Visit note: beach and country-park hire

The customer lends equipment to visitors at beaches and parks, runs the fleet itself and pays for every repair in its own small workshop. It wants a powered tracked base for manual wheelchairs. The visitor stays in their own chair, gets onto the base with one helper, is strapped down and drives with a joystick.

What it must do:
- Carry 140 kg, rider and chair together.
- Cross loose dry sand, at least 2 km of it on a charge. Climb, stop and hold on 10 degrees of grass.
- Keep up with a walking family: 5.5 km/h or more.
- 24 V, to suit their chargers, with 1,000 W of drive power in all.
- Pass 1.4 m boardwalks, and clear a 50 mm root between the tracks.
- Board at no more than 15 degrees.
- Weigh 40 kg complete. One attendant loads it into a van with a 1.5 m load bay, so no single lift over 22 kg.
- Be pushed along the flat by a helper when the battery is dead.

The chairs are given: rear wheels 610 mm in diameter and 560 to 680 apart; casters 125 to 211 in diameter and 435 to 545 apart. Folding chairs have a cross brace, so nothing between the wheels may stand more than 75 mm above the surface they rest on.

It lives in salt spray, sand and rain, and gets hosed down. Worn parts must come off with ordinary tools.

With the other operators who have asked, we should plan on 200 a year. They will pay about €6,900, so parts and labour must stay near €3,500. We are a sheet-metal and machining shop. There is €12,000 for tooling in total, and our tumbler takes nothing longer than 300 mm.

The designer's answer:

**What the sand and the slope ask**

I start from a gross mass of 186 kg: 140 kg of payload and a first estimate of 46 kg for the base. That is 1,825 N. On 10 degrees the weight pulls back with 1,825 × sin 10° = 317 N. Grass adds about a tenth of the weight as drag, so the climb needs roughly 500 N. Level loose sand at a quarter of the weight needs 456 N. The worst wheel load is half the payload, 687 N, on the edge of whatever the chair stands on.

**Where the chair stands**

Tracks under the chair would make the narrowest base. But a track with its wheels stands about 240 mm high, and a 15 degree ramp to that height is 240 / sin 15° = 930 mm long. With the tracks outside the chair's wheels, the decks hang between them at 116 mm and a ramp of 525 mm from its hinge lies at 13.2 degrees. The price is width: 1,094 mm over everything at the narrowest setting and 1,234 mm at the widest. The boardwalks allow it.

Each side is a complete track module. Two side plates stand 132 mm apart, with the drive at the rear, an idler in front and a welded spine of rollers between. The road rollers span 520 mm, so two tracks 114 mm wide press on firm ground with 1,825 / (2 × 520 × 114) = 15 kPa.

A moulded rubber belt would run more quietly, but its mould alone could use up the tooling money, and one tear scraps the belt. I buy a modular acetal chain of 35 mm pitch with stainless pins, so the customer can replace single links. The idler has 18 mm of travel. Taking out one link of a worn chain asks for half a pitch, 17.5 mm.

A rider's weight may sit right over the chair's rear axle. With the mass centre 650 mm above the deck, so 766 mm up, and the base's own weight left out, ten degrees ask that the axle stands 766 × tan 10° = 135 mm ahead of the last road roller. The wheel slot lies 140 mm ahead of it; with 79 mm the base would tip at about 6 degrees. If it does tip, the track under the drive meets the ground after about 4 degrees, and an anti-tip wheel, 460 mm behind that roller and 47 mm off the ground, catches the base after about 7. The casters have 537 mm from the slot's middle to the hand slot in the deck's nose, to be checked on the longest chairs. The rear straps start 383 mm behind the wheel slot. At the widest setting a narrow chair's wheel also stands 151 mm further in, so a hook beside its axle is at least √(383² + 151²) = 412 mm away. Straps of 430 mm leave too little to pull through the buckle, so they must be about 600 mm long, to be tried on the chairs. The ramp's lanyard and the latch's cord, 910 and 770 mm long, are to be checked for their reach to the armrest.

**Eleven to one inside the sprockets**

A 500 W motor with a right-angle gearbox under the deck doesn't fit: between the deck and the 50 mm root there is little over 60 mm, and the motor's stator alone is 85 mm across. The space inside the drive sprockets is free, so the motor, gears and brake go there, in a drum that turns on two fixed stub axles.

The motor gives 2.4 N m at 2,000 rpm and 5.5 N m at peak. A 12-tooth sun, three fixed 60-tooth planets and a 132-tooth ring make 11 to 1. With 95% efficiency the track gets 25 N m, and 57 N m at peak. The sprocket's pitch radius is 95 mm, so grass at 10 degrees asks 24 N m a side and level sand 22. Speed is 2,000 / 11 × 17 teeth × 35 mm = 108 m/min, or 6.5 km/h. A ratio of 15 would run cooler but gives 4.8 km/h, which is too slow. A 10 degree climb in sand needs (317 + 449) / 2 × 0.095 = 36 N m a side. That is above the rating, so it is short-time duty, and the controllers cut back when the winding passes 120 °C.

A spring-applied 4 N m brake sits on each motor shaft. Through the gears both hold 2 × 4 × 11 / 0.0952 = 924 N against the slope's 317 N.

For a dead battery, a knob in the end of each outer axle draws the sun's hexagon out of the motor shaft. Its teeth stay in mesh, so nothing has to find its place again except the hexagon. The released track has no brake, so this is for level ground only. On a slope it runs away with the rider, so drawing out a knob must also set a spring brake on that track, and one lever in the helper's hand must hold off both. As 317 / 2 × 0.0952 = 15 N m only balances the slope, each brake needs half as much again, 23 N m, to stop a base that already rolls. A sensor on each side keeps both drives off until the hexagons are home.

**Rollers, plates and beams**

There are 24 rollers in a base, 4,800 a year. That pays for a simple open-and-shut mould in glass-filled nylon. The studded deck mat is the only other piece that needs a mould. The large sheet pieces are laser-cut, and most are folded: 5052 for the decks, brackets and ramps because it folds well and stands salt, 6061 for the flat side plates. Most of these are too long for the tumbler, so their edges are brushed to a 0.3 mm break before powder coating.

A stone can put a whole side's 912 N on one roller. Its crown is 12.9 mm outside the bearing's middle, which gives 71 MPa in the 12 mm axle. I use 7075 there, since the axle turns under the load and bumps double it.

The deck is 3 mm sheet with a rib, 4 × 25, under each edge of the wheel slot. Taking the rib alone over its 173 mm, 687 N gives 687 × 173 / 4 / 417 = 71 MPa.

Two square cross tubes join the modules. Square bars, solid where they are clamped, slide along them and are held by bolts in slots, from 10 mm in to 60 mm out on each side. At the widest setting, with a narrow chair, the wheel load acts 223 mm inside the track. With the load on the slot's rear edge, the rear tube takes about 75% of that moment, 116 N m, and sees about 84 MPa beside the tray's nuts.

**Getting on, and coming apart**

The ramp is 2.5 mm sheet on two 4 mm arms, which stand on the ground at the toe. A wheel right over one arm at mid-span gives about 85 MPa. A bridge plate and a raised deck tail lead small casters over the hinge. The rider pulls the ramp up by a lanyard. After 55 degrees a sprung pawl drops into a square notch in the arm. The pawl's pivot lies on the line of the notch's push, so a bump can't open it, and a cord lets it go.

The motor cable leaves through the hollow inner axle and the ramp's hinge tube to a sealed plug. The plug is larger than that bore, so its contacts can be drawn out to change a drive. Battery, breaker, contactor and two 40 A controllers are bought sealed and sit in a tray between the cross tubes, under a hood with open sides. The control board gets a printed cover on a foam seal.

Each module is built up on its inner plate: spine, idler, drive, inner rear bracket, outer plate, then the chain, outer rear bracket, deck, front bracket and ramp. Four ring pins and two plugs free both modules.

**Against the visit note**

- Payload, 140 kg: not shown yet. The rear tube's 84 MPa is well under the 240 at which 6061-T6 yields. But the deck's ribs and the ramp's arms, at 71 and 85 MPa, are welded 5052, which may yield at 65 beside a weld. The stress there is to be worked out, bumps included, and the ribs and arms made deeper if it is too high; then to be tested on deck, ramp and width bars.
- Grass at 10 degrees: torque 24 of 25 N m, with little in hand. The winch and the track brakes may use that up, so it is to be checked with their mass. Holding met, 924 N against 317. That leaves 607 N for stopping, but full braking while rolling back asks 766 × 924 / 1,797 = 394 mm ahead of the last roller, so the base would tip onto its anti-tip wheels: the motor brakes must bite more gently. By the same sum the slot's 140 mm allows only 328 N, 11 more than the slope's pull, so a gentler bite alone may not do. Tipping at a steady climb is open too, as 140 mm against 135 rests on a guessed mass centre; both to be worked out with measured chairs, the base's own weight and the forces of starting and stopping, and the slot moved forward if need be; to be tested with a dummy, then with riders.
- Sand, 2 km: the 20 Ah pack holds 1.73 MJ. At 70% efficiency that is 2.6 km. To be tested.
- Speed: met, 6.5 km/h. Power: met, two motors of 500 W at 24 V.
- Width: met, 1,234 mm at the widest. Clearance between the tracks: met, 59 mm under the tray's screw heads with the ramps up and the rear straps hooked to the chair.
- Boarding: angle met, 13.2 degrees. With one helper: missed. A 140 kg load still needs 314 N up the ramp, which is a hard push for one helper. It can roll back on the helper, so the centre section needs a low hand winch with a load-holding brake. The tray is full, so room for it and its crank ahead of the front cross tube, under the footrests and within 75 mm above the deck, is to be worked out, and so are its mount and its strap's way over the hood.
- Chairs: height met, the hood's knobs stand 62 mm above the deck. The decks adjust to the given wheel spacings, but the widest wheels with the narrowest casters barely fit the ramp's 152 mm; to be tested.
- Mass, 40 kg: missed. I estimate 46 kg, of which the two hub drives are about 10. Winch and brakes add to that; is it acceptable if no lift passes 22 kg?
- Single lift: about 19 kg a module on that estimate, which leaves 3 kg for its track brake; undecided until it is weighed with the track brakes. Load bay: met, 1,334 mm with the ramp folded over the deck.
- Pushing with a flat battery: missed, since a released track has no brake. Where a 23 N m brake goes on each track, and how the knob and the helper's lever work it, is to be worked out. The push itself suits one helper on firm level ground, with about 180 N on grass. Loose sand asks 456 N, too much for one helper. The hood can't come off under a chair, so a charged spare pack would have to plug in from outside, where there is no socket yet; would that do there? The knobs are only 14 mm across, so they are small to grip and need a wider head.
- Salt, sand and hosing: to be tested.
- Repairs: links, rollers, sprockets and whole drives come off with ordinary tools. The motor plug is one whose contacts a small screwdriver frees, since contacts that need a removal tool would hold back the drives and their inner sprockets. Missed for the pressed-in bearings, which need a puller; may a puller count as ordinary?
- Cost and tooling: not costed. The bought chain, the folded sheet and having only two pieces that need a mould serve them, but parts and labour must still be priced against €3,500, and the moulds against €12,000.

The model that follows has no winch and no track brakes yet, its rear straps are too short, its release knobs too small and its motor brakes too fierce. We can't release it until all five are put right, and until they, the wheel slot and the motor plug are tested and the sums left open above are done.

design.py (build123d, millimetres) builds the pieces and their assembly, and ends with product, the parts list, where each made piece names the folder of its shop programs. Its other words: bodies: what moves as one, the first standing still; joins: how the copies of a body hold; joints: a tree, each at 0 in the pose drawn; stops: copies that meet at the end of a range; loops: pins that close a linkage; couples: gears, screws, belts and cables; rolls: how it runs on the floor; springs: their two ends; cables: drawn only; order: each copy with the way it comes from, and how far; show: about six seconds of the product at work; along: threaded on before the wire is fixed; slings: cloth or cord fast to two bodies; carries: the load of its use; yearly: how many are made in a year; spec: the ratings, loads, sizes and flows of such a product; drives: what moves each axis; tools: tool points with their payload. Part 1 of 4:

FILE: design.py
"""Tracked base for a manual wheelchair: two track modules with hub drives, and a centre section.

x points to the rear and z up. v is the distance out from the middle plane, w the distance out from the middle of a track.
Handed pieces are drawn for the right side (y = v) and mirrored for the left.
"""
import math
from typing import NamedTuple

from build123d import *


SIDES = {-1: "left", 1: "right"}
CLEAR = {3: 3.4, 4: 4.5, 5: 5.5, 6: 6.6, 8: 9, 10: 10.5}  # clearance holes
THREAD_PITCH = {3: 0.5, 4: 0.7, 5: 0.8, 6: 1, 8: 1.25, 10: 1.5, 12: 1.5, 16: 1.5}
PRESS, NUT_ACCESS = 0.02, 15  # interference of pins and bearing rings; hole for a socket spanner
END_PLAY = 0.3  # between a pair of bearings, so that the tolerances of a stack cannot pinch them
EDGE_BREAK = 0.3  # on both faces of the long sheet pieces; the short ones are tumbled
TUBE_R = 1  # corners of extruded tube and bar
SINK = 2.24  # countersink for ISO 10642, in screw diameters
# Screws in tapped holes and both jack screws get medium threadlocker; nuts have nylon inserts or are jammed.


class Turned(NamedTuple):
    """A piece round about z: its first face, the (diameter, far end) steps of its outside and its bore, and the (diameter, length) of a cone on the first face."""
    start: float
    outside: list
    bore: list = []
    edge: float = 0.5
    nose: tuple = ()


class Drilled(NamedTuple):
    """A drilled hole; depth is that of its full diameter."""
    at: tuple
    along: tuple
    d: float
    depth: float
    tap: float = 0
    tap_depth: float = 0
    sink: float = 0
    ream: bool = False
    flat: bool = False
    fine_pitch: float = 0


class Coil(NamedTuple):
    """A compression spring: its outside diameter, wire, active coils, and its free and fitted lengths."""
    d: float
    wire: float
    coils: float
    free: float
    fitted: float


class Flange(NamedTuple):
    """A bend that begins on the line from start to end, and the panel to its left, drawn from start along that line."""
    start: tuple
    end: tuple
    angle: float
    face: Sketch
    flanges: tuple = ()


class Sheet(NamedTuple):
    """A sheet piece: the plane of its underside, its thickness, flat panel, bend radius and flanges."""
    plane: Plane
    t: float
    face: Sketch
    r: float = 0
    flanges: tuple = ()


def sin(angle):
    return math.sin(math.radians(angle))


def cos(angle):
    return math.cos(math.radians(angle))


def polar(radius, angle):
    return radius * cos(angle), radius * sin(angle)


def circle_of(radius, count, first=0):
    return [polar(radius, first + 360 * k / count) for k in range(count)]


def tapped(at, along, size, depth):
    """A tapped hole, drilled three pitches deeper than its thread."""
    return Drilled(at, along, size - THREAD_PITCH[size], depth + 3 * THREAD_PITCH[size], size, depth)


UP, DOWN, REAR, FRONT = (0, 0, 1), (0, 0, -1), (1, 0, 0), (-1, 0, 0)

# Track
TRACK_V, TRACK_W = 443, 114
LINK_PITCH, LINKS = 35, 63
LINK_HALF, LINK_RIB, LINK_RIB_W, LINK_BODY = 6.5, 9.5, 2.5, 20.6  # pin to either face, pin to the ribs' tops
LINK_PIN, LINK_PIN_HEAD, LINK_LUG = 4.8, 6, 3
TOOTH_LANE, TOOTH_HOLE_W = 33, 17
LINK_HOLE, LINK_HOLE_W, LINK_BOSS, LINK_BOSS_W = 11, 12, 7, 49
HORN_W, HORN, HORN_TAPER = (18, 24.5), (14, 10), 10  # guide horns run between the rollers: from and to, length and height
DRIVE_X, DRIVE_Z, DRIVE_TEETH = 385, 116, 17
IDLER_SLOT_X, IDLER_Z, IDLER_TEETH, IDLER_TRAVEL = -452, 107, 13, 9
SPROCKET_T, SPROCKET_RECESS, TOOTH_ROOT, TOOTH_TIP, TOOTH_H = 12, 6.5, 12, 6, 10
SPROCKET_W = TOOTH_LANE - SPROCKET_T / 2
SPROCKET_FLANGE, WEB_W = 6, SPROCKET_W + SPROCKET_RECESS  # each sprocket's web is screwed to a flange in its recess
WAIST_W = WEB_W - SPROCKET_FLANGE
ROLLER_D, ROLLER_FROM, ROLLER_TO, ROLLER_CROWN = 76, 26, 56, 47  # the crown runs on the solid lane beside the links' square holes
ROLLER_WALL, ROLLER_HUB, ROLLER_HUB_END, ROLLER_RIBS = 2.5, 18.5, 53, 8
ROAD_X = [-290 + 130 * k for k in range(5)]
ROAD_RUN, CREST_RISE = (-3, 2), 1.35  # straight links carry the pins that much past the end rollers, and over the top roller
ROAD_Z = LINK_RIB + LINK_HALF + ROLLER_D / 2
CREST_X, CREST_Z = -20, 186

# Side plates
BAY, OUTER_T, INNER_T = 66, 5, 6  # the plates stand as far apart as the hub drive needs
OUTER_V, INNER_V = TRACK_V + BAY, TRACK_V - BAY - INNER_T
PLATE_TOP, PLATE_FOOT, PLATE_NOSE, PLATE_TAIL = 168, 60, -486, 447
WINDOW, WINDOWS_AT, WINDOW_HOLES = (20, 38), [(-384, 117), (262, 110)], [(-17, 0), (18, 0), (18, 13)]
OUTER_STUD_AT, STUD_D, JACK_W, JACK_L = (-352, 145), 12, 56, 110
INNER_STUD_AT, JACK_WINDOW = (-348, IDLER_Z), (-317, 94, 32, 40)  # a spanner reaches the inner jack screw from under the deck
MEMBER_X, MEMBER_Z, MEMBER, MEMBER_SCREWS = (-293, 153), 143, (32, 12), (-9.5, 9.5)
TAIL_SCREWS, PAD_SCREW, INNER_TAIL_SCREWS = [(430, 140), (397, 76)], (333, 134), [(430, 140), (367, 146)]
NOSE_SCREWS = [(-479, 164), (-450, 151)]

# Spine that carries the rollers
RAIL, RAIL_WALL, RAIL_END, POST = (40, 25), 2, 22, 25
RAIL_TOP = ROAD_Z + RAIL[0] / 2
RAIL_L = ROAD_X[-1] - ROAD_X[0] + 2 * RAIL_END
POST_L, RISER_L = MEMBER_Z - MEMBER[1] / 2 - RAIL_TOP, CREST_Z + RAIL_END - RAIL_TOP
DRAIN_D, DRAIN_AT = 6, 7  # just above the weld, so that no water stands and freezes in the upright tubes
ROLLER_BEARING = (12, 28, 8)  # 6001, which bears 2.36 kN at rest; a whole side's weight on one roller asks 1.1 kN of it
SLEEVE_D, SLEEVE_BORE, SLEEVE_END = 32, 26, 38  # a sleeve through the rail brings each bearing out under its roller
SLEEVE_SEAT, SLEEVE_SEAT_W = ROLLER_BEARING[1] - PRESS, SLEEVE_END - ROLLER_BEARING[2]
SLEEVE_RECESS, SLEEVE_RECESS_W = 28, SLEEVE_SEAT_W - 3
SLEEVE = Turned(-SLEEVE_END, [(SLEEVE_D, SLEEVE_END)],
                [(SLEEVE_SEAT, -SLEEVE_SEAT_W), (SLEEVE_BORE, -SLEEVE_RECESS_W), (SLEEVE_RECESS, SLEEVE_RECESS_W), (SLEEVE_BORE, SLEEVE_SEAT_W), (SLEEVE_SEAT, SLEEVE_END)], 0.3)
ROLLER_SPACER_END, ROLLER_AXLE_END = SLEEVE_SEAT_W + END_PLAY / 2, ROLLER_HUB_END - 0.3
ROLLER_SEAT_W = ROLLER_SPACER_END + ROLLER_BEARING[2]
ROLLER_SPACER = Turned(-ROLLER_SPACER_END, [(15, ROLLER_SPACER_END)], [(12.5, ROLLER_SPACER_END)], 0.2)
ROLLER_AXLE = Turned(-ROLLER_AXLE_END, [(ROLLER_BEARING[0], ROLLER_AXLE_END)], edge=0.4)
ROLLER_AXLE_HOLES = [tapped((0, 0, k * ROLLER_AXLE_END), (0, 0, -k), 6, 14)._replace(depth=ROLLER_HUB_END) for k in (-1, 1)]

# Idler; the seats suit bearings 6002
IDLER_BEARING, IDLER_HUB_END, IDLER_SPIGOT, IDLER_SPACER_D = (15, 32, 9), 40, 40, 40
IDLER_SEAT_W = IDLER_HUB_END - IDLER_BEARING[2]
IDLER_SHOULDER_W = IDLER_SEAT_W - END_PLAY / 2
IDLER_SCREWS = [polar(25.5, a) for a in (45, 125, -125, -45)]  # uneven, so that a sprocket fits only in step with its partner
IDLER_HUB = Turned(-IDLER_HUB_END, [(IDLER_SPIGOT, -WEB_W), (62, -WAIST_W), (32, WAIST_W), (62, WEB_W), (IDLER_SPIGOT, IDLER_HUB_END)],
                   [(IDLER_BEARING[1] - PRESS, -IDLER_SHOULDER_W), (26, IDLER_SHOULDER_W), (IDLER_BEARING[1] - PRESS, IDLER_HUB_END)])
IDLER_HUB_HOLES = [tapped((x, y, k * WEB_W), (0, 0, -k), 5, SPROCKET_FLANGE + 2) for x, y in IDLER_SCREWS for k in (-1, 1)]
IDLER_AXLE_END = BAY - 0.3
IDLER_COLLAR, IDLER_COLLAR_W = 20, IDLER_SEAT_W - 4  # the idler's bolts are tightened to 36 N m, which presses 170 MPa on each collar and spacer
IDLER_AXLE = Turned(-IDLER_AXLE_END, [(IDLER_BEARING[0], -IDLER_SEAT_W), (IDLER_COLLAR, -IDLER_COLLAR_W), (14, IDLER_COLLAR_W), (IDLER_COLLAR, IDLER_SEAT_W), (IDLER_BEARING[0], IDLER_AXLE_END)], edge=0.3)
IDLER_AXLE_HOLES = [tapped((0, 0, k * IDLER_AXLE_END), (0, 0, -k), 10, 20)._replace(depth=BAY) for k in (-1, 1)]
IDLER_SPACER = Turned(IDLER_HUB_END, [(IDLER_COLLAR, 46), (26, JACK_W - 5), (IDLER_SPACER_D, BAY)], [(15.1, BAY)], 0.2)
OUTER_STUD = Turned(JACK_W - 8, [(16, BAY), (STUD_D + 0.04, BAY + OUTER_T + 22)], edge=0.8)
INNER_STUD = Turned(JACK_W - 8, [(16, BAY), (STUD_D + 0.04, BAY + INNER_T - 0.2)], edge=0.8)
STUD_HOLES = [tapped((8, 0, JACK_W), FRONT, 6, 18)]

# Hub drive, along w
GEAR_MODULE, SUN_TEETH, PLANET_TEETH, RING_TEETH, GEAR_SHIFT, BACKLASH = 0.7, 12, 60, 132, 0.3, 0.05
GEAR_FROM, GEAR_TO = 39, 49
RATIO = RING_TEETH / SUN_TEETH
PLANETS_AT, POSTS_AT = circle_of(GEAR_MODULE * (SUN_TEETH + PLANET_TEETH) / 2, 3), circle_of(28.5, 3, 60)
SUN_D, PLANET_D = GEAR_MODULE * (SUN_TEETH + 2 + 2 * GEAR_SHIFT), GEAR_MODULE * (PLANET_TEETH + 2 - 2 * GEAR_SHIFT)
MOTOR_TORQUE, MOTOR_PEAK, MOTOR_RPM, GEAR_EFFICIENCY = 2.4, 5.5, 2000, 0.95  # the peak is what the controller's 60 A give
STATOR_D, STATOR_BORE, STACK, STACK_W, WINDING_H, MAGNET_BORE = 85, 63, 23, 3, 5.5, 51
BRAKE_W, BRAKE_D, BRAKE_L, BRAKE_BORE, BRAKE_SCREWS = -10, 87, 36.3, 11, circle_of(36, 3)
DRUM_BEARING, MOTOR_BEARING, SHAFT_SEAL = (25, 37, 7), (12, 24, 6), (25, 33, 4)  # 6805, 6901 and the seal outside each 6805
DRUM_SEAT_W, REAR_BEARING_W, FRONT_BEARING_W, CAP_END = 54, -8, 22, BAY - 0.8
MOTOR_SEAT, AXLE_SHOULDER_W = MOTOR_BEARING[0] + 0.01, DRUM_SEAT_W - END_PLAY / 2
DRUM_D, DRUM_BORE, DRUM_FROM, DRUM_TO, RING_FLANGE_TO, CAP_TO = 116, 100, -59.5, 42.5, 45.5, 58
CAP_SCREWS = circle_of(54, 6, 30)  # caps and ring gear close the drum on liquid gasket
SPROCKET_SCREWS = [polar(63, a) for a in (0, 55, 120, 180, -120, -55)]  # uneven, as on the idler
CAN_SCREWS, SHIELD_SCREWS = circle_of(45.5, 6, 30), circle_of(44.5, 6, 30)
LEADS, LEAD_R, LEAD_BUSH = {168: 2.6, 180: 2.6, 192: 2.6, 18: 2, -18: 1.4}, 40, (4.4, 6, 3)  # angle and diameter: three phases in PTFE, the Hall leads and the thermistor's
HOUSING_FROM, HOUSING_TO, SHIELD_TO, CARRIER_FROM, CARRIER_TO = -7, 34, 38, 50, 53.5
CAN_D, CAN_BORE, CAN_FROM, CAN_TO, CAN_SPIGOT = DRUM_BORE - 1, 96, -51.8, -8.5, 1  # can, housing and shields pass the motor's heat to the drum across 0.5 of air
CAN_FLOOR, AXLE_FLANGE_W = CAN_FROM + CAN_SPIGOT, CAN_FROM - 1.5
AXLE_NECK, AXLE_FLATS, AXLE_THREAD, AXLE_BORE = 22, 17, 16, 9.5  # the axle nuts are tightened to 60 N m
INNER_NECK_W, INNER_END_W, OUTER_NECK_W, OUTER_END_W = -75.5, -103, 79.5, 104
PLANET_PIN, PLANET_PIN_W = (8, 22), 31.3
DRUM_RIM, DRUM_WAIST, FINS, FIN_T = 136, 104, 3, 1.5  # cooling fins stand between the sprockets
FIN_W = [WAIST_W * (2 * k / (FINS + 1) - 1) for k in range(1, FINS + 1)]
DRUM = Turned(DRUM_FROM, [(DRUM_D, -WEB_W), (DRUM_RIM, -WAIST_W), *[step for w in FIN_W for step in ((DRUM_WAIST, w - FIN_T / 2), (DRUM_RIM, w + FIN_T / 2))],
                          (DRUM_WAIST, WAIST_W), (DRUM_RIM, WEB_W), (DRUM_D, DRUM_TO)], [(DRUM_BORE, DRUM_TO)], 0.4)
DRUM_HOLES = ([tapped((x, y, z), way, 4, 11) for x, y in CAP_SCREWS for z, way in ((DRUM_FROM, UP), (DRUM_TO, DOWN))]
              + [tapped((x, y, k * WEB_W), (0, 0, -k), 5, SPROCKET_FLANGE + 2) for x, y in SPROCKET_SCREWS for k in (-1, 1)])
CAP_SEAT, CAP_SHOULDER_W = DRUM_BEARING[1] - PRESS, DRUM_SEAT_W + DRUM_BEARING[2]  # retaining compound holds the bearings when the caps are warm
INNER_CAP = Turned(-CAP_END, [(46, DRUM_FROM - 3), (DRUM_D, DRUM_FROM), (DRUM_BORE - 0.05, DRUM_FROM + 2), (46, -DRUM_SEAT_W - 0.5)], [(SHAFT_SEAL[1], -CAP_SHOULDER_W), (CAP_SEAT, -DRUM_SEAT_W - 0.5)], 0.4)
INNER_CAP_HOLES = [Drilled((x, y, DRUM_FROM - 3), UP, CLEAR[4], 4) for x, y in CAP_SCREWS]
OUTER_CAP = Turned(RING_FLANGE_TO, [(DRUM_D, CAP_TO), (46, CAP_END)], [(DRUM_BORE, DRUM_SEAT_W + 0.8), (CAP_SEAT, CAP_SHOULDER_W), (SHAFT_SEAL[1], CAP_END)], 0.4)
OUTER_CAP_HOLES = [Drilled((x, y, CAP_TO), DOWN, CLEAR[4], 14) for x, y in CAP_SCREWS]
RING_BLANK = Turned(GEAR_FROM, [(DRUM_BORE - 0.05, DRUM_TO), (DRUM_D, RING_FLANGE_TO), (DRUM_BORE - 0.05, GEAR_TO)], [(GEAR_MODULE * (RING_TEETH - 2 - 2 * GEAR_SHIFT) - 0.7, GEAR_TO)], 0.3)
RING_HOLES = [Drilled((x, y, RING_FLANGE_TO), DOWN, CLEAR[4], 4) for x, y in CAP_SCREWS]
PLANET_BLANK = Turned(GEAR_FROM + 0.1, [(PLANET_D, GEAR_TO - 0.1)], [(12 - PRESS, GEAR_TO - 0.1)], 0.3)  # bore for a needle bearing HK0808
PLANET_HOLES = [Drilled((x, y, GEAR_TO), DOWN, 8, GEAR_TO - GEAR_FROM + 1) for x, y in circle_of(12.5, 6)]
SHAFT_END = FRONT_BEARING_W + MOTOR_BEARING[2]
MOTOR_SHAFT = Turned(-28, [(BRAKE_BORE, REAR_BEARING_W - 1), (MOTOR_SEAT, 14), (15, FRONT_BEARING_W), (MOTOR_SEAT, SHAFT_END)], edge=0.3)
SHAFT_KEY, HUB_KEY_AT, BRAKE_KEY_AT = (4, 10), (3.5, 0, 3.5), (3, 0, -19)  # DIN 6885: width and length; the middle of each keyway's floor
ROTOR_HUB = Turned(REAR_BEARING_W + 6, [(15.5, STACK_W - 4), (54, STACK_W - 2), (MAGNET_BORE - 0.05, STACK_W + STACK + 2)], [(MOTOR_SEAT + 0.02, 14), (44, STACK_W + STACK + 2)], 0.3)
MOTOR_HOUSING = Turned(HOUSING_FROM, [(CAN_D, HOUSING_TO)], [(STATOR_D + 0.05, STACK_W + STACK), (82.6, HOUSING_TO)], 0.3)
MOTOR_HOUSING_HOLES = [tapped((x, y, HOUSING_FROM), UP, 3, 10) for x, y in CAN_SCREWS] + [tapped((x, y, HOUSING_TO), DOWN, 3, 7) for x, y in SHIELD_SCREWS]
BRAKE_SHIELD = Turned(BRAKE_W, [(CAN_BORE - 0.05, CAN_TO), (CAN_D, HOUSING_FROM), (STATOR_D, HOUSING_FROM + 1.5), (30, REAR_BEARING_W + 6)],
                      [(26, BRAKE_W + 0.6), (20, REAR_BEARING_W), (24, REAR_BEARING_W + 6)], 0.3)
BRAKE_SHIELD_HOLES = ([Drilled((x, y, BRAKE_W), UP, CLEAR[3], 4) for x, y in CAN_SCREWS] + [tapped((x, y, BRAKE_W), UP, 4, 6) for x, y in BRAKE_SCREWS]
                      + [Drilled((*polar(LEAD_R, a), BRAKE_W), UP, LEAD_BUSH[1], 6) for a in LEADS])
BRAKE_CAN = Turned(CAN_FROM, [(CAN_D, CAN_TO)], [(CAN_BORE, CAN_TO)], 0.3)
GEAR_SHIELD = Turned(FRONT_BEARING_W, [(30, 29.5), (63.5, HOUSING_TO - 1.5), (82.55, HOUSING_TO), (CAN_D, SHIELD_TO)], [(24, FRONT_BEARING_W + 6 + END_PLAY), (20, SHIELD_TO)], 0.3)
GEAR_SHIELD_HOLES = ([Drilled((x, y, SHIELD_TO), DOWN, CLEAR[3], 5, sink=3 * SINK) for x, y in SHIELD_SCREWS] + [tapped((x, y, SHIELD_TO), DOWN, 4, 10) for x, y in POSTS_AT]
                     + [Drilled((x, y, SHIELD_TO), DOWN, 4, 10) for x, y in PLANETS_AT]  # each pin bottoms on a step
                     + [Drilled((x, y, SHIELD_TO), DOWN, PLANET_PIN[0] - PRESS, SHIELD_TO - PLANET_PIN_W - 0.4, ream=True) for x, y in PLANETS_AT])
CARRIER_POST = Turned(SHIELD_TO, [(10, CARRIER_FROM)], [(CLEAR[4], CARRIER_FROM)], 0.3)
INNER_AXLE = Turned(INNER_END_W, [(AXLE_THREAD, INNER_NECK_W - 3), (13.8, INNER_NECK_W), (AXLE_NECK, -BAY), (DRUM_BEARING[0], -AXLE_SHOULDER_W), (28.5, AXLE_FLANGE_W), (CAN_D, CAN_FROM),
                                  (CAN_BORE - 0.05, CAN_FLOOR)], edge=0.4)
INNER_AXLE_BORE = [Drilled((0, 0, INNER_END_W), UP, AXLE_BORE, 30, sink=11), Drilled((0, 0, CAN_FLOOR), DOWN, AXLE_BORE, 24, sink=17)]  # flared, for the leads to fan out
INNER_AXLE_HOLES = [Drilled((x, y, AXLE_FLANGE_W), UP, CLEAR[3], 4) for x, y in CAN_SCREWS]
OUTER_AXLE = Turned(CARRIER_FROM, [(70, CARRIER_TO), (28.5, AXLE_SHOULDER_W), (DRUM_BEARING[0], BAY), (AXLE_NECK, OUTER_NECK_W), (13.8, OUTER_NECK_W + 3), (AXLE_THREAD, OUTER_END_W)], edge=0.4)
OUTER_AXLE_HOLES = ([Drilled((x, y, CARRIER_TO), DOWN, CLEAR[4], 5, sink=4 * SINK) for x, y in POSTS_AT]
                    + [Drilled((x, y, CARRIER_TO), DOWN, PLANET_PIN[0] + 0.03, 5, ream=True) for x, y in PLANETS_AT])

# Freewheel: the sun drives by a hexagon in the motor shaft. A knob in the outer axle draws the hexagon out; the teeth are so long that they stay in full mesh
SUN_HEX, SUN_ENGAGED, SUN_NECK, SUN_HEAD, SUN_HEAD_W, SUN_END_W, SUN_PLAY = 6, 6, 3.4, 6, 53.5, 55.5, 0.3  # in gear, the sun's head turns clear of the release rod
SUN_TEETH_TO, SUN_FLATS = GEAR_TO + 0.5, SUN_HEX - 0.15  # the play lets the sun centre itself between the planets
SUN_GEAR = Turned(SHAFT_END - SUN_ENGAGED, [(6.6, SHAFT_END), (SUN_D, SUN_TEETH_TO), (SUN_NECK, SUN_HEAD_W), (SUN_HEAD, SUN_END_W)], edge=0.3)
HEX_DEPTH, RELIEF_D, RELIEF_DEPTH = 7, 7.2, 10  # the broach runs out into a recess behind the hexagon
RELEASE_STROKE, RELEASE_CUP, RELEASE_STEM, RELEASE_TAIL, RELEASE_PIN = 8.5, 11, 6, 4, (2, 8)
SUN_SPRING, SPRING_W = Coil(10, 0.9, 6, 27, 18.5), 57.5
SPRING_SEAT_W, O_RING, O_RING_ROOT, O_RING_W = SPRING_W + SUN_SPRING.fitted, (4, 1), 4.35, 80
TONGUE, TONGUE_REST = (11, 7, 8), 0.5  # length, width and depth of the knob's tongue, and the depth of the seat across its pocket
TONGUE_W, KNOB_PIN_W, KNOB_END_W = OUTER_END_W - TONGUE[2], OUTER_END_W + 4, OUTER_END_W + 10
TONGUE_POCKETS = [(TONGUE[0] + 0.2, TONGUE[1] + 0.2, depth, angle) for depth, angle in ((TONGUE[2] + 0.5, 0), (TONGUE_REST, 90))]
RELEASE_ROD = Turned(CARRIER_FROM + 0.2, [(RELEASE_CUP, SPRING_W), (7.6, SPRING_SEAT_W - RELEASE_STROKE), (RELEASE_STEM - 0.1, O_RING_W - 0.7), (O_RING_ROOT, O_RING_W + 0.7), (RELEASE_STEM - 0.1, TONGUE_W),
                                          (RELEASE_TAIL - 0.05, KNOB_END_W)], edge=0.2)
RELEASE_ROD_CUP = Drilled((0, 0, RELEASE_ROD.start), UP, 6.5, SUN_END_W + SUN_PLAY - RELEASE_ROD.start, flat=True)
COUPLING_PINS = [(k * (SUN_NECK + RELEASE_PIN[0] + 0.4) / 2, SUN_HEAD_W - SUN_PLAY - RELEASE_PIN[0] / 2) for k in (-1, 1)]  # y and w: they lie behind the sun's head
RELEASE_PIN_HOLES = [Drilled((RELEASE_CUP / 2, y, w), FRONT, RELEASE_PIN[0] - PRESS, RELEASE_CUP + 1, ream=True) for y, w in COUPLING_PINS + [(0, KNOB_PIN_W)]]
SPOT_FACE_D, SPOT_FACE_X = 2.5, 3.8  # the holes for the coupling pins start on flats
RELEASE_SPOT_FACES = [Drilled((RELEASE_CUP / 2, y, w), FRONT, SPOT_FACE_D, RELEASE_CUP / 2 - SPOT_FACE_X, flat=True) for y, w in COUPLING_PINS]
RELEASE_KNOB = Turned(TONGUE_W, [(TONGUE[0], OUTER_END_W), (14, OUTER_END_W + 1.5), (8.5, KNOB_END_W - 3), (14, KNOB_END_W)], [(RELEASE_TAIL, KNOB_END_W)], 0.4)
OUTER_AXLE_BORE = [Drilled((0, 0, CARRIER_FROM), UP, RELEASE_CUP + 0.5, SPRING_SEAT_W - CARRIER_FROM, flat=True),
                   Drilled((0, 0, SPRING_SEAT_W), UP, RELEASE_STEM, OUTER_END_W - SPRING_SEAT_W + 1, sink=RELEASE_STEM + 1, ream=True)]

# A pin in the sun reaches through the motor shaft to a sensor in the brake's bore, which sees it only in the last 1 mm of the hexagon's travel
SENSING_PIN, SENSING_PIN_SEAT, SENSOR, SENSOR_PITCH, SENSOR_GAP = (3, 60), 5, (5, 10), 0.5, 0.5
SENSING_PIN_W = SUN_GEAR.start + SENSING_PIN_SEAT - SENSING_PIN[1]
SENSOR_W, BRAKE_BACK_W, BRAKE_RECESS = SENSING_PIN_W - SENSOR_GAP - SENSOR[1], BRAKE_W - BRAKE_L, 0.8
SUN_HOLE = Drilled((0, 0, SUN_GEAR.start), UP, SENSING_PIN[0] + 0.1, SENSING_PIN_SEAT)
MOTOR_SHAFT_BORE = [Drilled((0, 0, SHAFT_END), DOWN, SUN_HEX, RELIEF_DEPTH + 0.5, sink=7.4), Drilled((0, 0, SHAFT_END), DOWN, 4.2, 32), Drilled((0, 0, MOTOR_SHAFT.start), UP, 3.3, 25)]
SENSOR_HOLDER = Turned(BRAKE_BACK_W, [(30, BRAKE_BACK_W + BRAKE_RECESS), (24.9, SENSOR_W + 6)], edge=0.3)
SENSOR_THREAD = Drilled((0, 0, BRAKE_BACK_W), UP, SENSOR[0] - SENSOR_PITCH, 13, SENSOR[0], 11, fine_pitch=SENSOR_PITCH)

# Deck
DECK_Z, DECK_T, DECK_R = 116, 3, 4
DECK_FROM_V, DECK_NOSE, DECK_TAIL = 185, -492, DRIVE_X - 18
WALL_V, WALL_FROM, WALL_TO, WALL_TOP = INNER_V - DECK_T, -422, 338, 226
LIP_FROM, LIP_ANGLE, LIP_L = -405, 45, 30
WHEEL_SLOT, HAND_SLOT = (90, 280, 38, 150), (-461, 296, 27, 98)  # x, v, length, width
RIB_T, RIB_H, RIB_V, RIB_SET_BACK = 4, 25, (189, 362), 4  # a rib under each edge of the wheel slot
KICK_X, KICK_V, KICK_ANGLE, KICK_L = 340, (207, 344), 11, 20.5  # the tail rises to within 6 of the hinge tube's top
DECK_SCREW_V, EDGE_SCREW_V, LOCK_PIN_V, LOCK_PIN_HOLE = 347, 219, 198, 8.2  # beside each ring pin, a screw draws the deck onto the socket and ends within its wall
HANDLE_X, HANDLE_SLOT_Z, HANDLE_W, HANDLE_PAD_W, HANDLE_SKEW = -65, (198, 215), 38, 58, 17
MAT_X, MAT_V, MAT_STUDS, MAT_PITCH, MAT_T, MAT_STUD = -133, 267, (16, 7), 22.5, 2, (11, 2.5)
NOSE_BEND, NOSE_BEND_ANGLE, NOSE_BEND_L, NOSE_LIP = (-580, 226), 9, 82, ((-430, 131), (-538, 166))
STRAP_V, STRAP_W, STRAP_T, STRAP_SLOT_U, STRAP_SLOT_L = 333, 25, 1.5, 72.5, 45  # slots suit 25 mm webbing

# Rear brackets, pad and anti-tip wheel
BRACKET_T, BRACKET_R, BRACKET_FROM, BRACKET_BEND, BRACKET_H, BRACKET_ANGLE = 4, 5, 352, 530, 92, 45
WHEEL_X, WHEEL_Z, WHEEL_D, WHEEL_W, WHEEL_HUB = 690, 110, 125, 32, 40
TIE_BARS = [(510, WHEEL_Z - 24), (510, WHEEL_Z + 24)]
PAD_V, PAD_T, PAD_R = OUTER_V + OUTER_T, 5, 6
OUTER_BRACKET_V = PAD_V + PAD_T
TIE_BAR = Turned(INNER_V, [(12, OUTER_BRACKET_V)])
TIE_BAR_HOLES = [tapped((0, 0, INNER_V), UP, 6, 14), tapped((0, 0, OUTER_BRACKET_V), DOWN, 6, 14)]
WHEEL_FROM = BRACKET_T + 8
WHEEL_SLEEVE = Turned(BRACKET_T, [(20, WHEEL_FROM - 0.2), (11.85, WHEEL_FROM + WHEEL_HUB + 0.3)], [(8.2, WHEEL_FROM + WHEEL_HUB + 0.3)], 0.3)
PAD_X, PAD_W, PAD_Z, PAD_REACH, PAD_FINGER = 282, 55, 283, 64, (120, 42)
ANCHOR_X, ANCHOR_Z, ANCHOR_TOP = 473, 202.5, 219

# Ramp
RAMP_V, RAMP_HALF, RAMP_FROM, RAMP_TO, RAMP_T, RAMP_RISE = 264, 76, 62, 525, 2.5, 7
RAMP_ANGLE, RAMP_SWING, RAMP_LIP, RAMP_LIP_ANGLE, GRIP_T = 13.2, 166, 22, 65, 1
BRIDGE_FROM, BRIDGE_T, GRIP_FROM = 12, 4, 40  # a plate between the arms carries the casters up to the hinge tube
LANYARD_U, LANYARD_H = 215, 14
ARM_V, ARM_H, ARM_KNEE, TOE_U, TOE_END = (206, RAMP_V + RAMP_HALF - 6), 32, 260, 440, RAMP_TO - 3  # from TOE_U on, the arms stand on the ground
ARM_T, EYE_R, HINGE_D, BLOCK_T, BLOCK_H, BLOCK_SCREW = 4, 16, 20, 10, 12, 30
RAMP_RIB_T, RAMP_RIB_H = 3, 14  # under the middle of the floor
BLOCK_V = ARM_V[0] - (ARM_T + BLOCK_T) / 2 - 0.5
HINGE_END_V = INNER_V - BRACKET_T - 3 - 8
HINGE_TUBE = Turned(190, [(HINGE_D, ARM_V[1] + ARM_T / 2 + 0.5), (25, HINGE_END_V)], [(13, HINGE_END_V)])
HINGE_TUBE_THREAD, GLAND_THREAD = tapped((0, 0, HINGE_END_V), DOWN, AXLE_THREAD, 19), tapped((0, 0, HINGE_TUBE.start), UP, 16, 11)
HINGE_FLATS, HINGE_FLATS_V = 22, HINGE_END_V - 12  # a spanner jams the tube against the axle nut, on threadlocker
GLAND_L, GLAND_BORE = 25, 9

# Latch: when the ramp is pulled up, a pawl under the deck springs into a square notch in its outer arm; a cord on the pawl's tail lets it go
RAMP_STOWED, QUADRANT_R, NOTCH, NOTCH_PLAY = 55, 44, (10, 7), 0.4  # the notch's width and depth
PAWL_T, PAWL_R, PAWL_PIVOT, PAWL_REACH, PAWL_TAIL, PAWL_TAB, PAWL_ROUND = 5, 10, 10, 38, 30, (7, 5), 1
PAWL_DROP, PAWL_V = QUADRANT_R - NOTCH[1] / 2, (ARM_V[1] - PAWL_T / 2, ARM_V[1] + PAWL_T / 2)
PAWL_AT = (DRIVE_X - PAWL_REACH, DRIVE_Z - PAWL_DROP)  # on the line of the notch's push, so that no load opens it
PAWL_NOSE = (PAWL_REACH - NOTCH[0] / 2 + NOTCH_PLAY, PAWL_REACH + NOTCH[0] / 2 - NOTCH_PLAY, NOTCH[1] / 2 - NOTCH_PLAY)  # from, to and top


def pawl_swing():
    """The angle from where the corner of the nose rides on the quadrant to where it lies in the notch."""
    corner, hinge = Vector(PAWL_NOSE[0] + PAWL_ROUND, PAWL_NOSE[2] - PAWL_ROUND), Vector(PAWL_REACH, PAWL_DROP)
    apart = (corner.length ** 2 + hinge.length ** 2 - (QUADRANT_R + PAWL_ROUND) ** 2) / (2 * corner.length * hinge.length)
    return math.degrees(math.acos(apart)) - corner.get_angle(hinge)


PAWL_SWING, PAWL_STOP, PAWL_STOP_HOLE, PAWL_STOP_R = pawl_swing(), (6, 45), 10, 17  # a pin in a wide hole ends the swing both ways
PAWL_RANGE = 4 * math.degrees(math.asin((PAWL_STOP_HOLE - PAWL_STOP[0]) / 4 / PAWL_STOP_R))
PAWL_STOP_AT = tuple(Vector(PAWL_AT) - Vector(polar(PAWL_STOP_R, PAWL_SWING - PAWL_RANGE / 2)))[:2]
PAWL_POST = Turned(PAWL_V[0] - 0.25, [(PAWL_PIVOT - 0.2, PAWL_V[1] + 0.25), (2 * PAWL_R, INNER_V)], edge=0.3)
PAWL_POST_HOLES = [tapped((0, 0, PAWL_POST.start), UP, 6, 14), tapped((0, 0, INNER_V), DOWN, 6, 16)]
CORD_X, CORD_D, CORD_HOLE, BUSH_SEAT_Z = PAWL_AT[0] - PAWL_TAIL, 2, 8, DECK_Z - DECK_T - 1.5
CORD_BUSH = Turned(BUSH_SEAT_Z - 5, [(9.4, BUSH_SEAT_Z), (14, DECK_Z - DECK_T), (CORD_HOLE - 0.15, DECK_Z)], edge=0.3)
CORD_BUSH_BORE = [Drilled((0, 0, DECK_Z), DOWN, 3, 15, sink=6)]
PAWL_SPRING = Coil(12, 1.1, 8, 42, BUSH_SEAT_Z - PAWL_AT[1] - PAWL_R)
HAND_LOOP, HAND_LOOP_V, HAND_LOOPS_X = (130, 10, 3), 358, (-155, -290)  # of the lanyard and the cord, which reach 910 and 770 to the armrest

# Centre section
BAR, BAR_WALL = 25, 3
SOCKET, SOCKET_WALL, SOCKET_FROM = 31.75, 3.18, DECK_FROM_V + 2  # tube 1 1/4 x 1/8 in, which leaves the bar 0.4 of play
BAR_X, BAR_FROM, BAR_TO, TUBE_HALF = (-380, 268), 28, 290, 172
BAR_Z = DECK_Z - DECK_T - SOCKET / 2
BAR_BOLT_V, BAR_SLOT, BAR_FLUTE_FROM, BAR_FLUTE, WIDTH_RANGE = 150, 8.2, 45, 4, (-10, 60)
BAR_GUIDES_V, BAR_GROOVE, BAR_BORE, BAR_TAPER = [40 + 28 * k for k in range(3)], 6, (18, 110), (2, 8)
STOP_PIN, STOP_PIN_L = 5, 32  # the bar's end meets it when the holes for the ring pin are in line
RIVET_NUT = (7, 9, 12)  # M5: hole, head and length
CLAMP_SLEEVE = Turned(BAR_WALL, [(13.9, BAR + 0.5)], [(8.5, BAR + 0.5)], 0.3)  # keeps the bolt from crushing the cross tube
TRAY_T, TRAY_R, TRAY_Z, TRAY_HALF, TRAY_LIP = 1.5, 3, 62, 113, 50
TRAY_FRONT, TRAY_REAR, TRAY_SCREW_V = BAR_X[0] + 1.5 * BAR + TRAY_R, 235, 82
TRAY_FLOOR, TRAY_TOP = TRAY_Z + TRAY_T, BAR_Z + BAR / 2 + TRAY_T
HOOD_Z, HOOD_T, HOOD_HALF, HOOD_FRONT, HOOD_REAR, HOOD_NOSE, HOOD_ANGLES = 166, 2, 115, -350, 260, (20, 97), (60, 50)
HOOD_EAR, HOOD_EAR_PLAY = 11, 0.3  # ears on its nose tuck under the tray's sides
HOOD_RIB_V, HOOD_RIB_T, HOOD_RIB_H, HOOD_RIB_END = (-85, 0, 85), 2.5, 24, 17  # ribs under it, from brow to tail, bear a helper's knee
KNOB_X, KNOB_V = 246, 27
HOOD_POST = Turned(TRAY_TOP, [(12, HOOD_Z - HOOD_T)])
HOOD_POST_HOLES = [tapped((0, 0, TRAY_TOP), UP, 6, 14), tapped((0, 0, HOOD_Z - HOOD_T), DOWN, 6, 14)]
BATTERY_X, BATTERY, BATTERY_PAD, BATTERY_STRAP_X = -200, (250, 170, 70), 2, -235

# Electrics in the tray
CONTROLLER_AT, CONTROLLER, CONTROLLER_EARS = (140, 72), (100, 60, 32), 57
BREAKER_AT, BREAKER_EARS, CONTACTOR_AT, CONTACTOR_EAR = (-20, 72), 30, (45, 25), -31
BREAKER, BREAKER_STUDS, STUD_L, BOOT_H = (46, 44, 30), [(-14, -10), (14, -10)], 12, 18
CONTACTOR, CONTACTOR_STUDS, CONTACTOR_BLADES = (46, 44, 45), [(-11, 8), (11, 8)], [(-6, -12), (6, -12)]
TERMINALS = [(at[0] + x, at[1] + y, TRAY_FLOOR + unit[2]) for at, unit, studs in ((BREAKER_AT, BREAKER, BREAKER_STUDS), (CONTACTOR_AT, CONTACTOR, CONTACTOR_STUDS)) for x, y in studs]
FUSE_AT, FUSE, FUSE_EAR = (28, 94), (30, 14, 30), 22
BOARD_AT, BOARD, BOARD_R, BOARD_T, BOARD_STANDOFF = (5, -58), (110, 80), 3, 1.6, 10
BOARD_HOLES = [(i * (BOARD[0] / 2 - 5), j * (BOARD[1] / 2 - 5)) for i in (-1, 1) for j in (-1, 1)]
BOARD_PLUGS = {"supply": (-47, 12), "contactor": (-28, 32), "left brake": (22, -32), "right brake": (22, 32),
               "left signal": (48, -20), "right signal": (48, 8), "joystick": (-18, -32)}
COVER, COVER_H, COVER_WALL, COVER_EAR_T = (BOARD[0] + 3, BOARD[1] + 3), 38, 1.5, 5
SEAL_W, SEAL_T, SEAL_FITTED, GROMMET_HOLE = 5, 3, 2, 8
COVER_EARS = [(i * (COVER[0] / 2 + 2 * SEAL_W), j * 28) for i in (-1, 1) for j in (-1, 1)]
COVER_ENTRIES = {name: (0.8 * x, 0.8 * y) for name, (x, y) in BOARD_PLUGS.items()}
CLIP_AT, CLIP_REACH, CLIP_T, CLIP_Z = (-30, 12), 11, 0.8, 4.8
JOYSTICK_AT, JOYSTICK, JOYSTICK_LEAD, PLUG_AT = (150, 0), (130, 56, 38), 5, (325, 142, 128)
EAR_T = 3
EARS = ([(CONTROLLER_AT[0] + k * CONTROLLER_EARS, s * CONTROLLER_AT[1]) for s in SIDES for k in (-1, 1)]
        + [(BREAKER_AT[0] + k * BREAKER_EARS, BREAKER_AT[1]) for k in (-1, 1)] + [(CONTACTOR_AT[0] + CONTACTOR_EAR, CONTACTOR_AT[1]), (FUSE_AT[0] + FUSE_EAR, FUSE_AT[1])])
COVER_SCREWS, CLIP_SCREW = [(BOARD_AT[0] + x, BOARD_AT[1] + y) for x, y in COVER_EARS], (CLIP_AT[0], CLIP_AT[1] + CLIP_REACH)


# Features that many pieces share

STAND = (Align.CENTER, Align.CENTER, Align.MIN)
HANG = (Align.CENTER, Align.CENTER, Align.MAX)


def outline(corners):
    """A polygon of (x, y) or (x, y, corner radius)."""
    points, runs = [Vector(*c[:2]) for c in corners], []
    for k, corner in enumerate(corners):
        here = points[k]
        back, on = (points[k - 1] - here).normalized(), (points[(k + 1) % len(points)] - here).normalized()
        radius, half = corner[2] if len(corner) > 2 else 0, back.get_angle(on) / 2
        reach = radius * cos(half) / sin(half)
        runs.append((here + back * reach, here + (back + on).normalized() * (radius / sin(half) - radius), here + on * reach) if radius else (here,))
    edges = []
    for before, run in zip(runs[-1:] + runs, runs):
        if (run[0] - before[-1]).length > 1e-6:
            edges.append(Edge.make_line(before[-1], run[0]))
        if len(run) == 3:
            edges.append(Edge.make_three_point_arc(*run))
    face = Face(Wire(edges))
    return face if face.normal_at().Z > 0 else -face


def band(path, thickness):
    """The edge of a strap that follows a path of (x, y, radius)."""
    points, sides = [Vector(*p[:2]) for p in path], ([], [])
    ways = [(b - a).normalized() for a, b in zip(points, points[1:])]
    for point, corner, before, after in zip(points, path, ways[:1] + ways, ways + ways[-1:]):
        mitre = Vector(-before.Y - after.Y, before.X + after.X) / (1 + before.dot(after))
        turn = math.copysign(1, before.cross(after).Z)
        for side, k in zip(sides, (1, -1)):
            spot = point + mitre * (k * thickness / 2)
            side.append((spot.X, spot.Y, corner[2] - k * turn * thickness / 2 if len(corner) > 2 else 0))
    return outline(sides[0] + sides[1][::-1])


def holes(places, d):
    """Round holes in the sketch."""
    with Locations(*places):
        Circle(d / 2, mode=Mode.SUBTRACT)


def cut_out(x, y, length, width, radius):
    """A rounded opening in the sketch."""
    with Locations((x, y)):
        RectangleRounded(length, width, radius, mode=Mode.SUBTRACT)


def section(spec):
    """Half the section of a turned piece, as (radius, z), with its outer corners chamfered."""
    def steps(rows):
        ends = [spec.start] + [z for _, z in rows]
        return [(d / 2, z) for k, (d, _) in enumerate(rows) for z in ends[k:k + 2]]

    corners, points = steps(spec.outside) + steps(spec.bore or [(0, spec.outside[-1][1])])[::-1], []
    if spec.nose:
        corners[:1] = [(spec.nose[0] / 2, spec.start), (corners[0][0], spec.start + spec.nose[1])]
    for k, here in enumerate(corners):
        back, on = (Vector(*corners[(k + j) % len(corners)]) - Vector(*here) for j in (-1, 1))
        if here[0] > 0 and on.cross(back).Z > 0 and on.dot(back) == 0:
            size = min(spec.edge, back.length / 3, on.length / 3)
            points += [(here[0] + way.X * size, here[1] + way.Y * size) for way in (back.normalized(), on.normalized())]
        else:
            points.append(here)
    return points


def spin(points):
    """Revolves a half section of (radius, z) about z."""
    revolve(Plane.XZ * outline(points), Axis.Z)


def drill(rows):
    """Drills, taps and countersinks the piece; threads stand at their major diameter."""
    cutters = []
    for hole in rows:
        r = hole.d / 2
        mouth = [(r, 0)]
        if hole.tap:
            mouth = [(hole.tap / 2, 0), (hole.tap / 2, hole.tap_depth), (r, hole.tap_depth)]
        if hole.sink:
            mouth = [(hole.sink / 2, 0), (r, hole.sink / 2 - r)]
        shape = outline([(0, 0), *mouth, (r, hole.depth), (0, hole.depth + (0 if hole.flat else 0.6 * r))])
        cutters.append(Plane(hole.at, z_dir=hole.along).location * Solid.revolve(Plane.XZ * shape, 360, Axis.Z))
    if cutters:
        add(cutters, mode=Mode.SUBTRACT)


def turned(spec, rows=()):
    with BuildPart() as part:
        spin(section(spec))
        drill(rows)
    return part.part

def fold(plane, face, flanges, t, r):
    """Adds a panel, and bend by bend the panels that hang on it."""
    extrude(plane * face, amount=t, dir=plane.z_dir)
    for flange in flanges:
        start, end = plane.from_local_coords(flange.start), plane.from_local_coords(flange.end)
        edge = Plane(start, x_dir=end - start, z_dir=plane.z_dir)
        axis = Axis(start + plane.z_dir * (t + r if flange.angle > 0 else -r), edge.x_dir * math.copysign(1, flange.angle))
        revolve(Face(Wire.make_polygon([start, end, end + plane.z_dir * t, start + plane.z_dir * t])), axis, abs(flange.angle))
        origin, normal = axis.position + (start - axis.position).rotate(Axis((0, 0, 0), axis.direction), abs(flange.angle)), plane.z_dir.rotate(Axis((0, 0, 0), axis.direction), abs(flange.angle))
        fold(Plane(origin, x_dir=edge.x_dir, z_dir=normal), flange.face, flange.flanges, t, r)


def cut_edges(part, t):
    """The edges where a sheet's outline and its openings meet its two faces; round holes are left out."""
    narrow = [face for face in part.faces() if face.area < t * face.outer_wire().length / 2 and not any(edge.is_closed for edge in face.edges())]
    edges = [edge for face in narrow if any(abs(line.length - t) < 1e-4 for line in face.edges().filter_by(GeomType.LINE)) for edge in face.edges()]
    return [edge for edge in edges if edges.count(edge) == 1]


def folded(sheet, rows=(), side=1, edge=0):
    with BuildPart() as part:
        fold(sheet.plane, sheet.face, sheet.flanges, sheet.t, sheet.r)
        if edge:
            chamfer(cut_edges(part.part, sheet.t), edge)
        drill(rows)
        if side < 0:
            mirror(about=Plane.XZ, mode=Mode.REPLACE)
    return part.part


def upright(v):
    """The plane of a plate that stands at v, drawn in x and z, with its thickness toward the middle."""
    return Plane((0, v, 0), x_dir=(1, 0, 0), z_dir=(0, -1, 0))


def panel(length, width):
    return outline([(0, 0), (length, 0), (length, width), (0, width)])


def tube(size, wall, start, end):
    """Adds a length of rectangular tube along z."""
    with BuildSketch(Plane.XY.offset(start)) as profile:
        RectangleRounded(*size, TUBE_R)
        Rectangle(size[0] - 2 * wall, size[1] - 2 * wall, mode=Mode.SUBTRACT)
    extrude(profile.sketch, amount=end - start)


def involute(teeth, shift, backlash, low, high, count):
    """Points of a tooth's flank between two radii, as (radius, degrees from the tooth's middle)."""
    pitch = GEAR_MODULE * teeth / 2
    base = pitch * cos(20)
    roll = lambda r: math.tan(a := math.acos(min(base / r, 1))) - a
    half = (GEAR_MODULE * (math.pi / 2 + 2 * shift * sin(20) / cos(20)) - backlash) / (2 * pitch) + roll(pitch)
    radii = [max(low, base) + (high - max(low, base)) * k / (count - 1) for k in range(count)]
    return [(r, math.degrees(half - roll(r))) for r in ([low] if low < base else []) + radii]


def tooth_gaps(teeth, shift):
    """The gaps between the teeth of a spur gear that has a tooth on x."""
    pitch = GEAR_MODULE * teeth / 2
    flank = involute(teeth, shift, BACKLASH, pitch + GEAR_MODULE * (shift - 1.25), pitch + GEAR_MODULE * (shift + 1.1), 5)
    one, other = [polar(r, a) for r, a in flank], [polar(r, 360 / teeth - a) for r, a in flank]
    edges = [Edge.make_line(one[0], other[0]), Edge.make_three_point_arc(one[-1], polar(flank[-1][0], 180 / teeth), other[-1])]
    for points in (one, other):
        edges += [Edge.make_line(*points[:2]), Edge.make_spline(points[1:])]
    return [Face(Wire(edges)).rotate(Axis.Z, 360 * k / teeth) for k in range(teeth)]


# The run of the track

def pitch_radius(teeth):
    return LINK_PITCH / 2 / sin(180 / teeth)


def track_pins(idler_x):
    """The pins of the track from the foremost road wheel on, over the idler, the top roller and the drive; the last closes the loop."""
    roller = ROLLER_D / 2 + LINK_HALF
    wheels = [(ROAD_X[0] + ROAD_RUN[0], ROAD_Z, roller), (idler_x, IDLER_Z, pitch_radius(IDLER_TEETH)), (CREST_X, CREST_Z, roller + CREST_RISE),
              (DRIVE_X, DRIVE_Z, pitch_radius(DRIVE_TEETH)), (ROAD_X[-1] + ROAD_RUN[1], ROAD_Z, roller)]
    normals = [math.atan2(b[1] - a[1], b[0] - a[0]) + math.acos((a[2] - b[2]) / math.dist(a[:2], b[:2])) for a, b in zip(wheels, wheels[1:] + wheels[:1])]
    rim = lambda wheel, angle: (wheel[0] + wheel[2] * math.cos(angle), wheel[1] + wheel[2] * math.sin(angle))

    def along(distance):
        while True:
            for k, wheel in enumerate(wheels):
                arc = (normals[k - 1] - normals[k]) % math.tau * wheel[2]
                if distance <= arc:
                    return rim(wheel, normals[k - 1] - distance / wheel[2])
                a, b = rim(wheel, normals[k]), rim(wheels[(k + 1) % len(wheels)], normals[k])
                share = (distance - arc) / math.dist(a, b)
                if share <= 1:
                    return a[0] + (b[0] - a[0]) * share, a[1] + (b[1] - a[1]) * share
                distance -= arc + math.dist(a, b)

    run, pins = 0, [along(0)]
    for _ in range(LINKS):
        for _ in range(6):
            run += LINK_PITCH - math.dist(pins[-1], along(run))
        pins.append(along(run))
    return pins


def taut_idler():
    """Where the idler stands in its slot when the track is taut."""
    x = IDLER_SLOT_X
    for _ in range(12):
        pins = track_pins(x)
        x -= (pins[0][0] - pins[-1][0]) / 2
    return x


IDLER_X = taut_idler()
TENSION = [round(IDLER_X - IDLER_SLOT_X + k * IDLER_TRAVEL, 1) for k in (-1, 1)]
PINS = track_pins(IDLER_X)[:-1]


def tooth_angle(x, z, toward):
    """The direction, from a sprocket's axis, of the link that lies furthest along x on that side."""
    middles = [((a[0] + b[0]) / 2, (a[1] + b[1]) / 2) for a, b in zip(PINS, PINS[1:])]
    far = max(middles, key=lambda p: toward * p[0])
    return math.degrees(math.atan2(far[1] - z, far[0] - x))


# Track, sprockets and rollers

def link_places():
    return [Location((a[0], 0, a[1]), (0, -math.degrees(math.atan2(b[1] - a[1], b[0] - a[0])), 0)) for a, b in zip(PINS, PINS[1:] + PINS[:1])]


def make_track():
    """The bought modular chain, closed round its wheels."""
    front, middle, edge = (LINK_PITCH - LINK_BODY) / 2, LINK_PITCH / 2, TRACK_W / 2
    lanes = (-TOOTH_LANE, 0, TOOTH_LANE)
    inner_lugs = [lane + k * 6 for lane in lanes for k in (-1, 1)] + [k * (edge - 5.5) for k in (-1, 1)]
    outer_lugs = [k * y for y in (11, 22, edge - 2) for k in (-1, 1)]
    with BuildPart() as link:
        with Locations((middle, 0, -LINK_HALF)):
            Box(LINK_BODY, TRACK_W, LINK_HALF + LINK_RIB, align=STAND)
        with Locations((middle, 0, LINK_HALF)):
            Box(LINK_BODY - 2 * LINK_RIB_W, TRACK_W, LINK_RIB, align=STAND, mode=Mode.SUBTRACT)
        with Locations((middle, 0, -LINK_HALF)):
            Box(2, 2 * HORN_W[0] - 2, 2, mode=Mode.SUBTRACT)  # drain groove
        for k in (-1, 1):
            foot = Pos(middle - HORN[0] / 2, min(k * w for w in HORN_W), -LINK_HALF) * panel(HORN[0], HORN_W[1] - HORN_W[0])
            extrude(-foot, amount=HORN[1], taper=HORN_TAPER)
        for pin, root, lugs in ((0, front, inner_lugs), (LINK_PITCH, LINK_PITCH - front, outer_lugs)):
            tip = pin + math.copysign(LINK_HALF, pin - root)
            lug = outline([(root, -LINK_HALF), (tip, -LINK_HALF, LINK_HALF), (tip, LINK_HALF, LINK_HALF), (root, LINK_HALF)])
            extrude([upright(y + LINK_LUG / 2) * lug for y in lugs], amount=LINK_LUG, dir=(0, -1, 0))
        with Locations((LINK_PITCH, 0, 0)):
            Cylinder(LINK_PIN / 2 + 0.1, TRACK_W, rotation=(90, 0, 0), mode=Mode.SUBTRACT)
        Cylinder(LINK_PIN / 2, TRACK_W - 9, rotation=(90, 0, 0))
        with Locations(*[(middle, k * TOOTH_LANE, 0) for k in (-1, 1)]):
            Box(LINK_BODY - 2 * LINK_RIB_W, TOOTH_HOLE_W, 2 * LINK_RIB, mode=Mode.SUBTRACT)
        with Locations(*[(middle, k * LINK_HOLE_W, 0) for k in (-1, 1)]):
            Cylinder(LINK_HOLE / 2, 2 * LINK_RIB, mode=Mode.SUBTRACT)
        with Locations(*[(middle, k * LINK_BOSS_W, LINK_HALF) for k in (-1, 0, 1)]):
            Cylinder(LINK_BOSS / 2, 2, align=STAND)
    return Compound([link.solid().moved(place) for place in link_places()])


def make_track_pin_heads():
    """The bright ends of the chain's hinge rods."""
    with BuildPart() as head:
        spin([(0, -4), (LINK_PIN / 2, -4), (LINK_PIN / 2, -0.5), (LINK_PIN_HEAD / 2, -0.5), (LINK_PIN_HEAD / 2 - 1, 0.8), (0, 0.8)])
    return Compound([head.solid().moved(Location((x, k * TRACK_W / 2, z), (-90 * k, 0, 0))) for x, z in PINS for k in (-1, 1)])


def sprocket_rim(teeth):
    """A flat for each link, with a tooth that reaches into the link's square hole; the roots are rounded to suit the cutter."""
    flat, step = pitch_radius(teeth) * cos(180 / teeth) - LINK_HALF, 360 / teeth
    tooth = [(flat, -TOOTH_ROOT / 2, 3.2), (flat + TOOTH_H, -TOOTH_TIP / 2, 2), (flat + TOOTH_H, TOOTH_TIP / 2, 2), (flat, TOOTH_ROOT / 2, 3.2), (*polar(flat / cos(step / 2), step / 2), LINK_HALF)]
    return outline([(x * cos(k * step) - y * sin(k * step), x * sin(k * step) + y * cos(k * step), blend) for k in range(teeth) for x, y, blend in tooth])


def sprocket(teeth, bore, screws, recess):
    with BuildPart() as part:
        extrude(sprocket_rim(teeth), amount=SPROCKET_T)
        Cylinder(bore / 2, SPROCKET_T, align=STAND, mode=Mode.SUBTRACT)
        Cylinder(recess / 2, SPROCKET_RECESS, align=STAND, mode=Mode.SUBTRACT)
        drill([Drilled((x, y, SPROCKET_T), DOWN, CLEAR[5], SPROCKET_T) for x, y in screws])
    return part.part


DRIVE_SPROCKET = (DRIVE_TEETH, DRUM_D + 0.2, SPROCKET_SCREWS, 160)
IDLER_SPROCKET = (IDLER_TEETH, IDLER_SPIGOT + 0.2, IDLER_SCREWS, 114)


def make_drive_sprocket():
    return sprocket(*DRIVE_SPROCKET)


def make_idler_sprocket():
    return sprocket(*IDLER_SPROCKET)


def make_roller():
    """A moulded wheel, crowned from the parting at its web and ribbed on its inner side; the inner edge of its rim guides the horns."""
    tread, hub, bore = ROLLER_D / 2, ROLLER_HUB / 2, ROLLER_BEARING[0] / 2 + 0.05
    rim, low, high = tread - ROLLER_WALL - 0.25, ROLLER_CROWN - ROLLER_WALL / 2, ROLLER_CROWN + ROLLER_WALL / 2
    sleeve, low_rib, high_rib = SLEEVE_D / 2 + 2, ROLLER_SEAT_W + 1.5, ROLLER_FROM + 6
    with BuildPart() as part:
        rib = Plane.YZ.offset(hub - 1) * outline([(-0.9, ROLLER_CROWN), (0.9, ROLLER_CROWN), (0.65, high_rib), (-0.65, high_rib)])
        for k in range(ROLLER_RIBS):
            extrude(rib.rotate(Axis.Z, 360 * k / ROLLER_RIBS), amount=rim - hub + 2, dir=(*polar(1, 360 * k / ROLLER_RIBS), 0))
        revolve(Plane.XZ * outline([(0, high_rib), (rim - 2, high_rib), (sleeve, low_rib), (0, low_rib)]), Axis.Z, mode=Mode.SUBTRACT)  # room for the bearing sleeve
        spin([(bore, ROLLER_CROWN - 3), (bore + 0.15, ROLLER_SEAT_W), (hub - 1.1, ROLLER_SEAT_W), (hub - 0.3, ROLLER_SEAT_W + 1.2), (hub, low, 1), (rim, low, 1), (rim + 0.3, ROLLER_FROM),
              (tread - 0.3, ROLLER_FROM, 0.6), (tread, ROLLER_CROWN), (tread - 0.1, ROLLER_TO, 1.5), (rim + 0.2, ROLLER_TO), (rim, high, 1), (hub, high, 1), (hub - 0.1, ROLLER_HUB_END),
              (bore + 0.1, ROLLER_HUB_END), (bore, ROLLER_CROWN)])
    return part.part


def make_roller_axle():
    return turned(ROLLER_AXLE, ROLLER_AXLE_HOLES)


def make_roller_spacer():
    return turned(ROLLER_SPACER)


def make_bearing_sleeve():
    return turned(SLEEVE)


RAIL_SEATS, RISER_SEATS = ([Drilled((0, RAIL[1] / 2, z), (0, -1, 0), SLEEVE_D + 0.2, RAIL[1] + 2) for z in places]
                           for places in ([x - ROAD_X[0] + RAIL_END for x in ROAD_X], [RISER_L - RAIL_END]))


def spine_tube(length, holes):
    with BuildPart() as part:
        tube(RAIL, RAIL_WALL, 0, length)
        drill(holes)
    return part.part


def make_spine_rail():
    return spine_tube(RAIL_L, RAIL_SEATS)


RISER_DRAIN = [Drilled((RAIL[0] / 2, 0, DRAIN_AT), FRONT, DRAIN_D, 2 * RAIL_WALL)]


def make_spine_riser():
    return spine_tube(RISER_L, RISER_SEATS + RISER_DRAIN)


POST_VENTS = [Drilled((POST / 2, 0, z), FRONT, DRAIN_D, 2 * RAIL_WALL) for z in (DRAIN_AT, POST_L - DRAIN_AT)]  # the lower one drains, whichever end is down


def make_spine_post():
    with BuildPart() as part:
        tube((POST, POST), RAIL_WALL, 0, POST_L)
        drill(POST_VENTS)
    return part.part


MEMBER_HOLES = [tapped((x, 0, k * BAY), (0, 0, -k), 6, 18) for x in MEMBER_SCREWS for k in (-1, 1)]
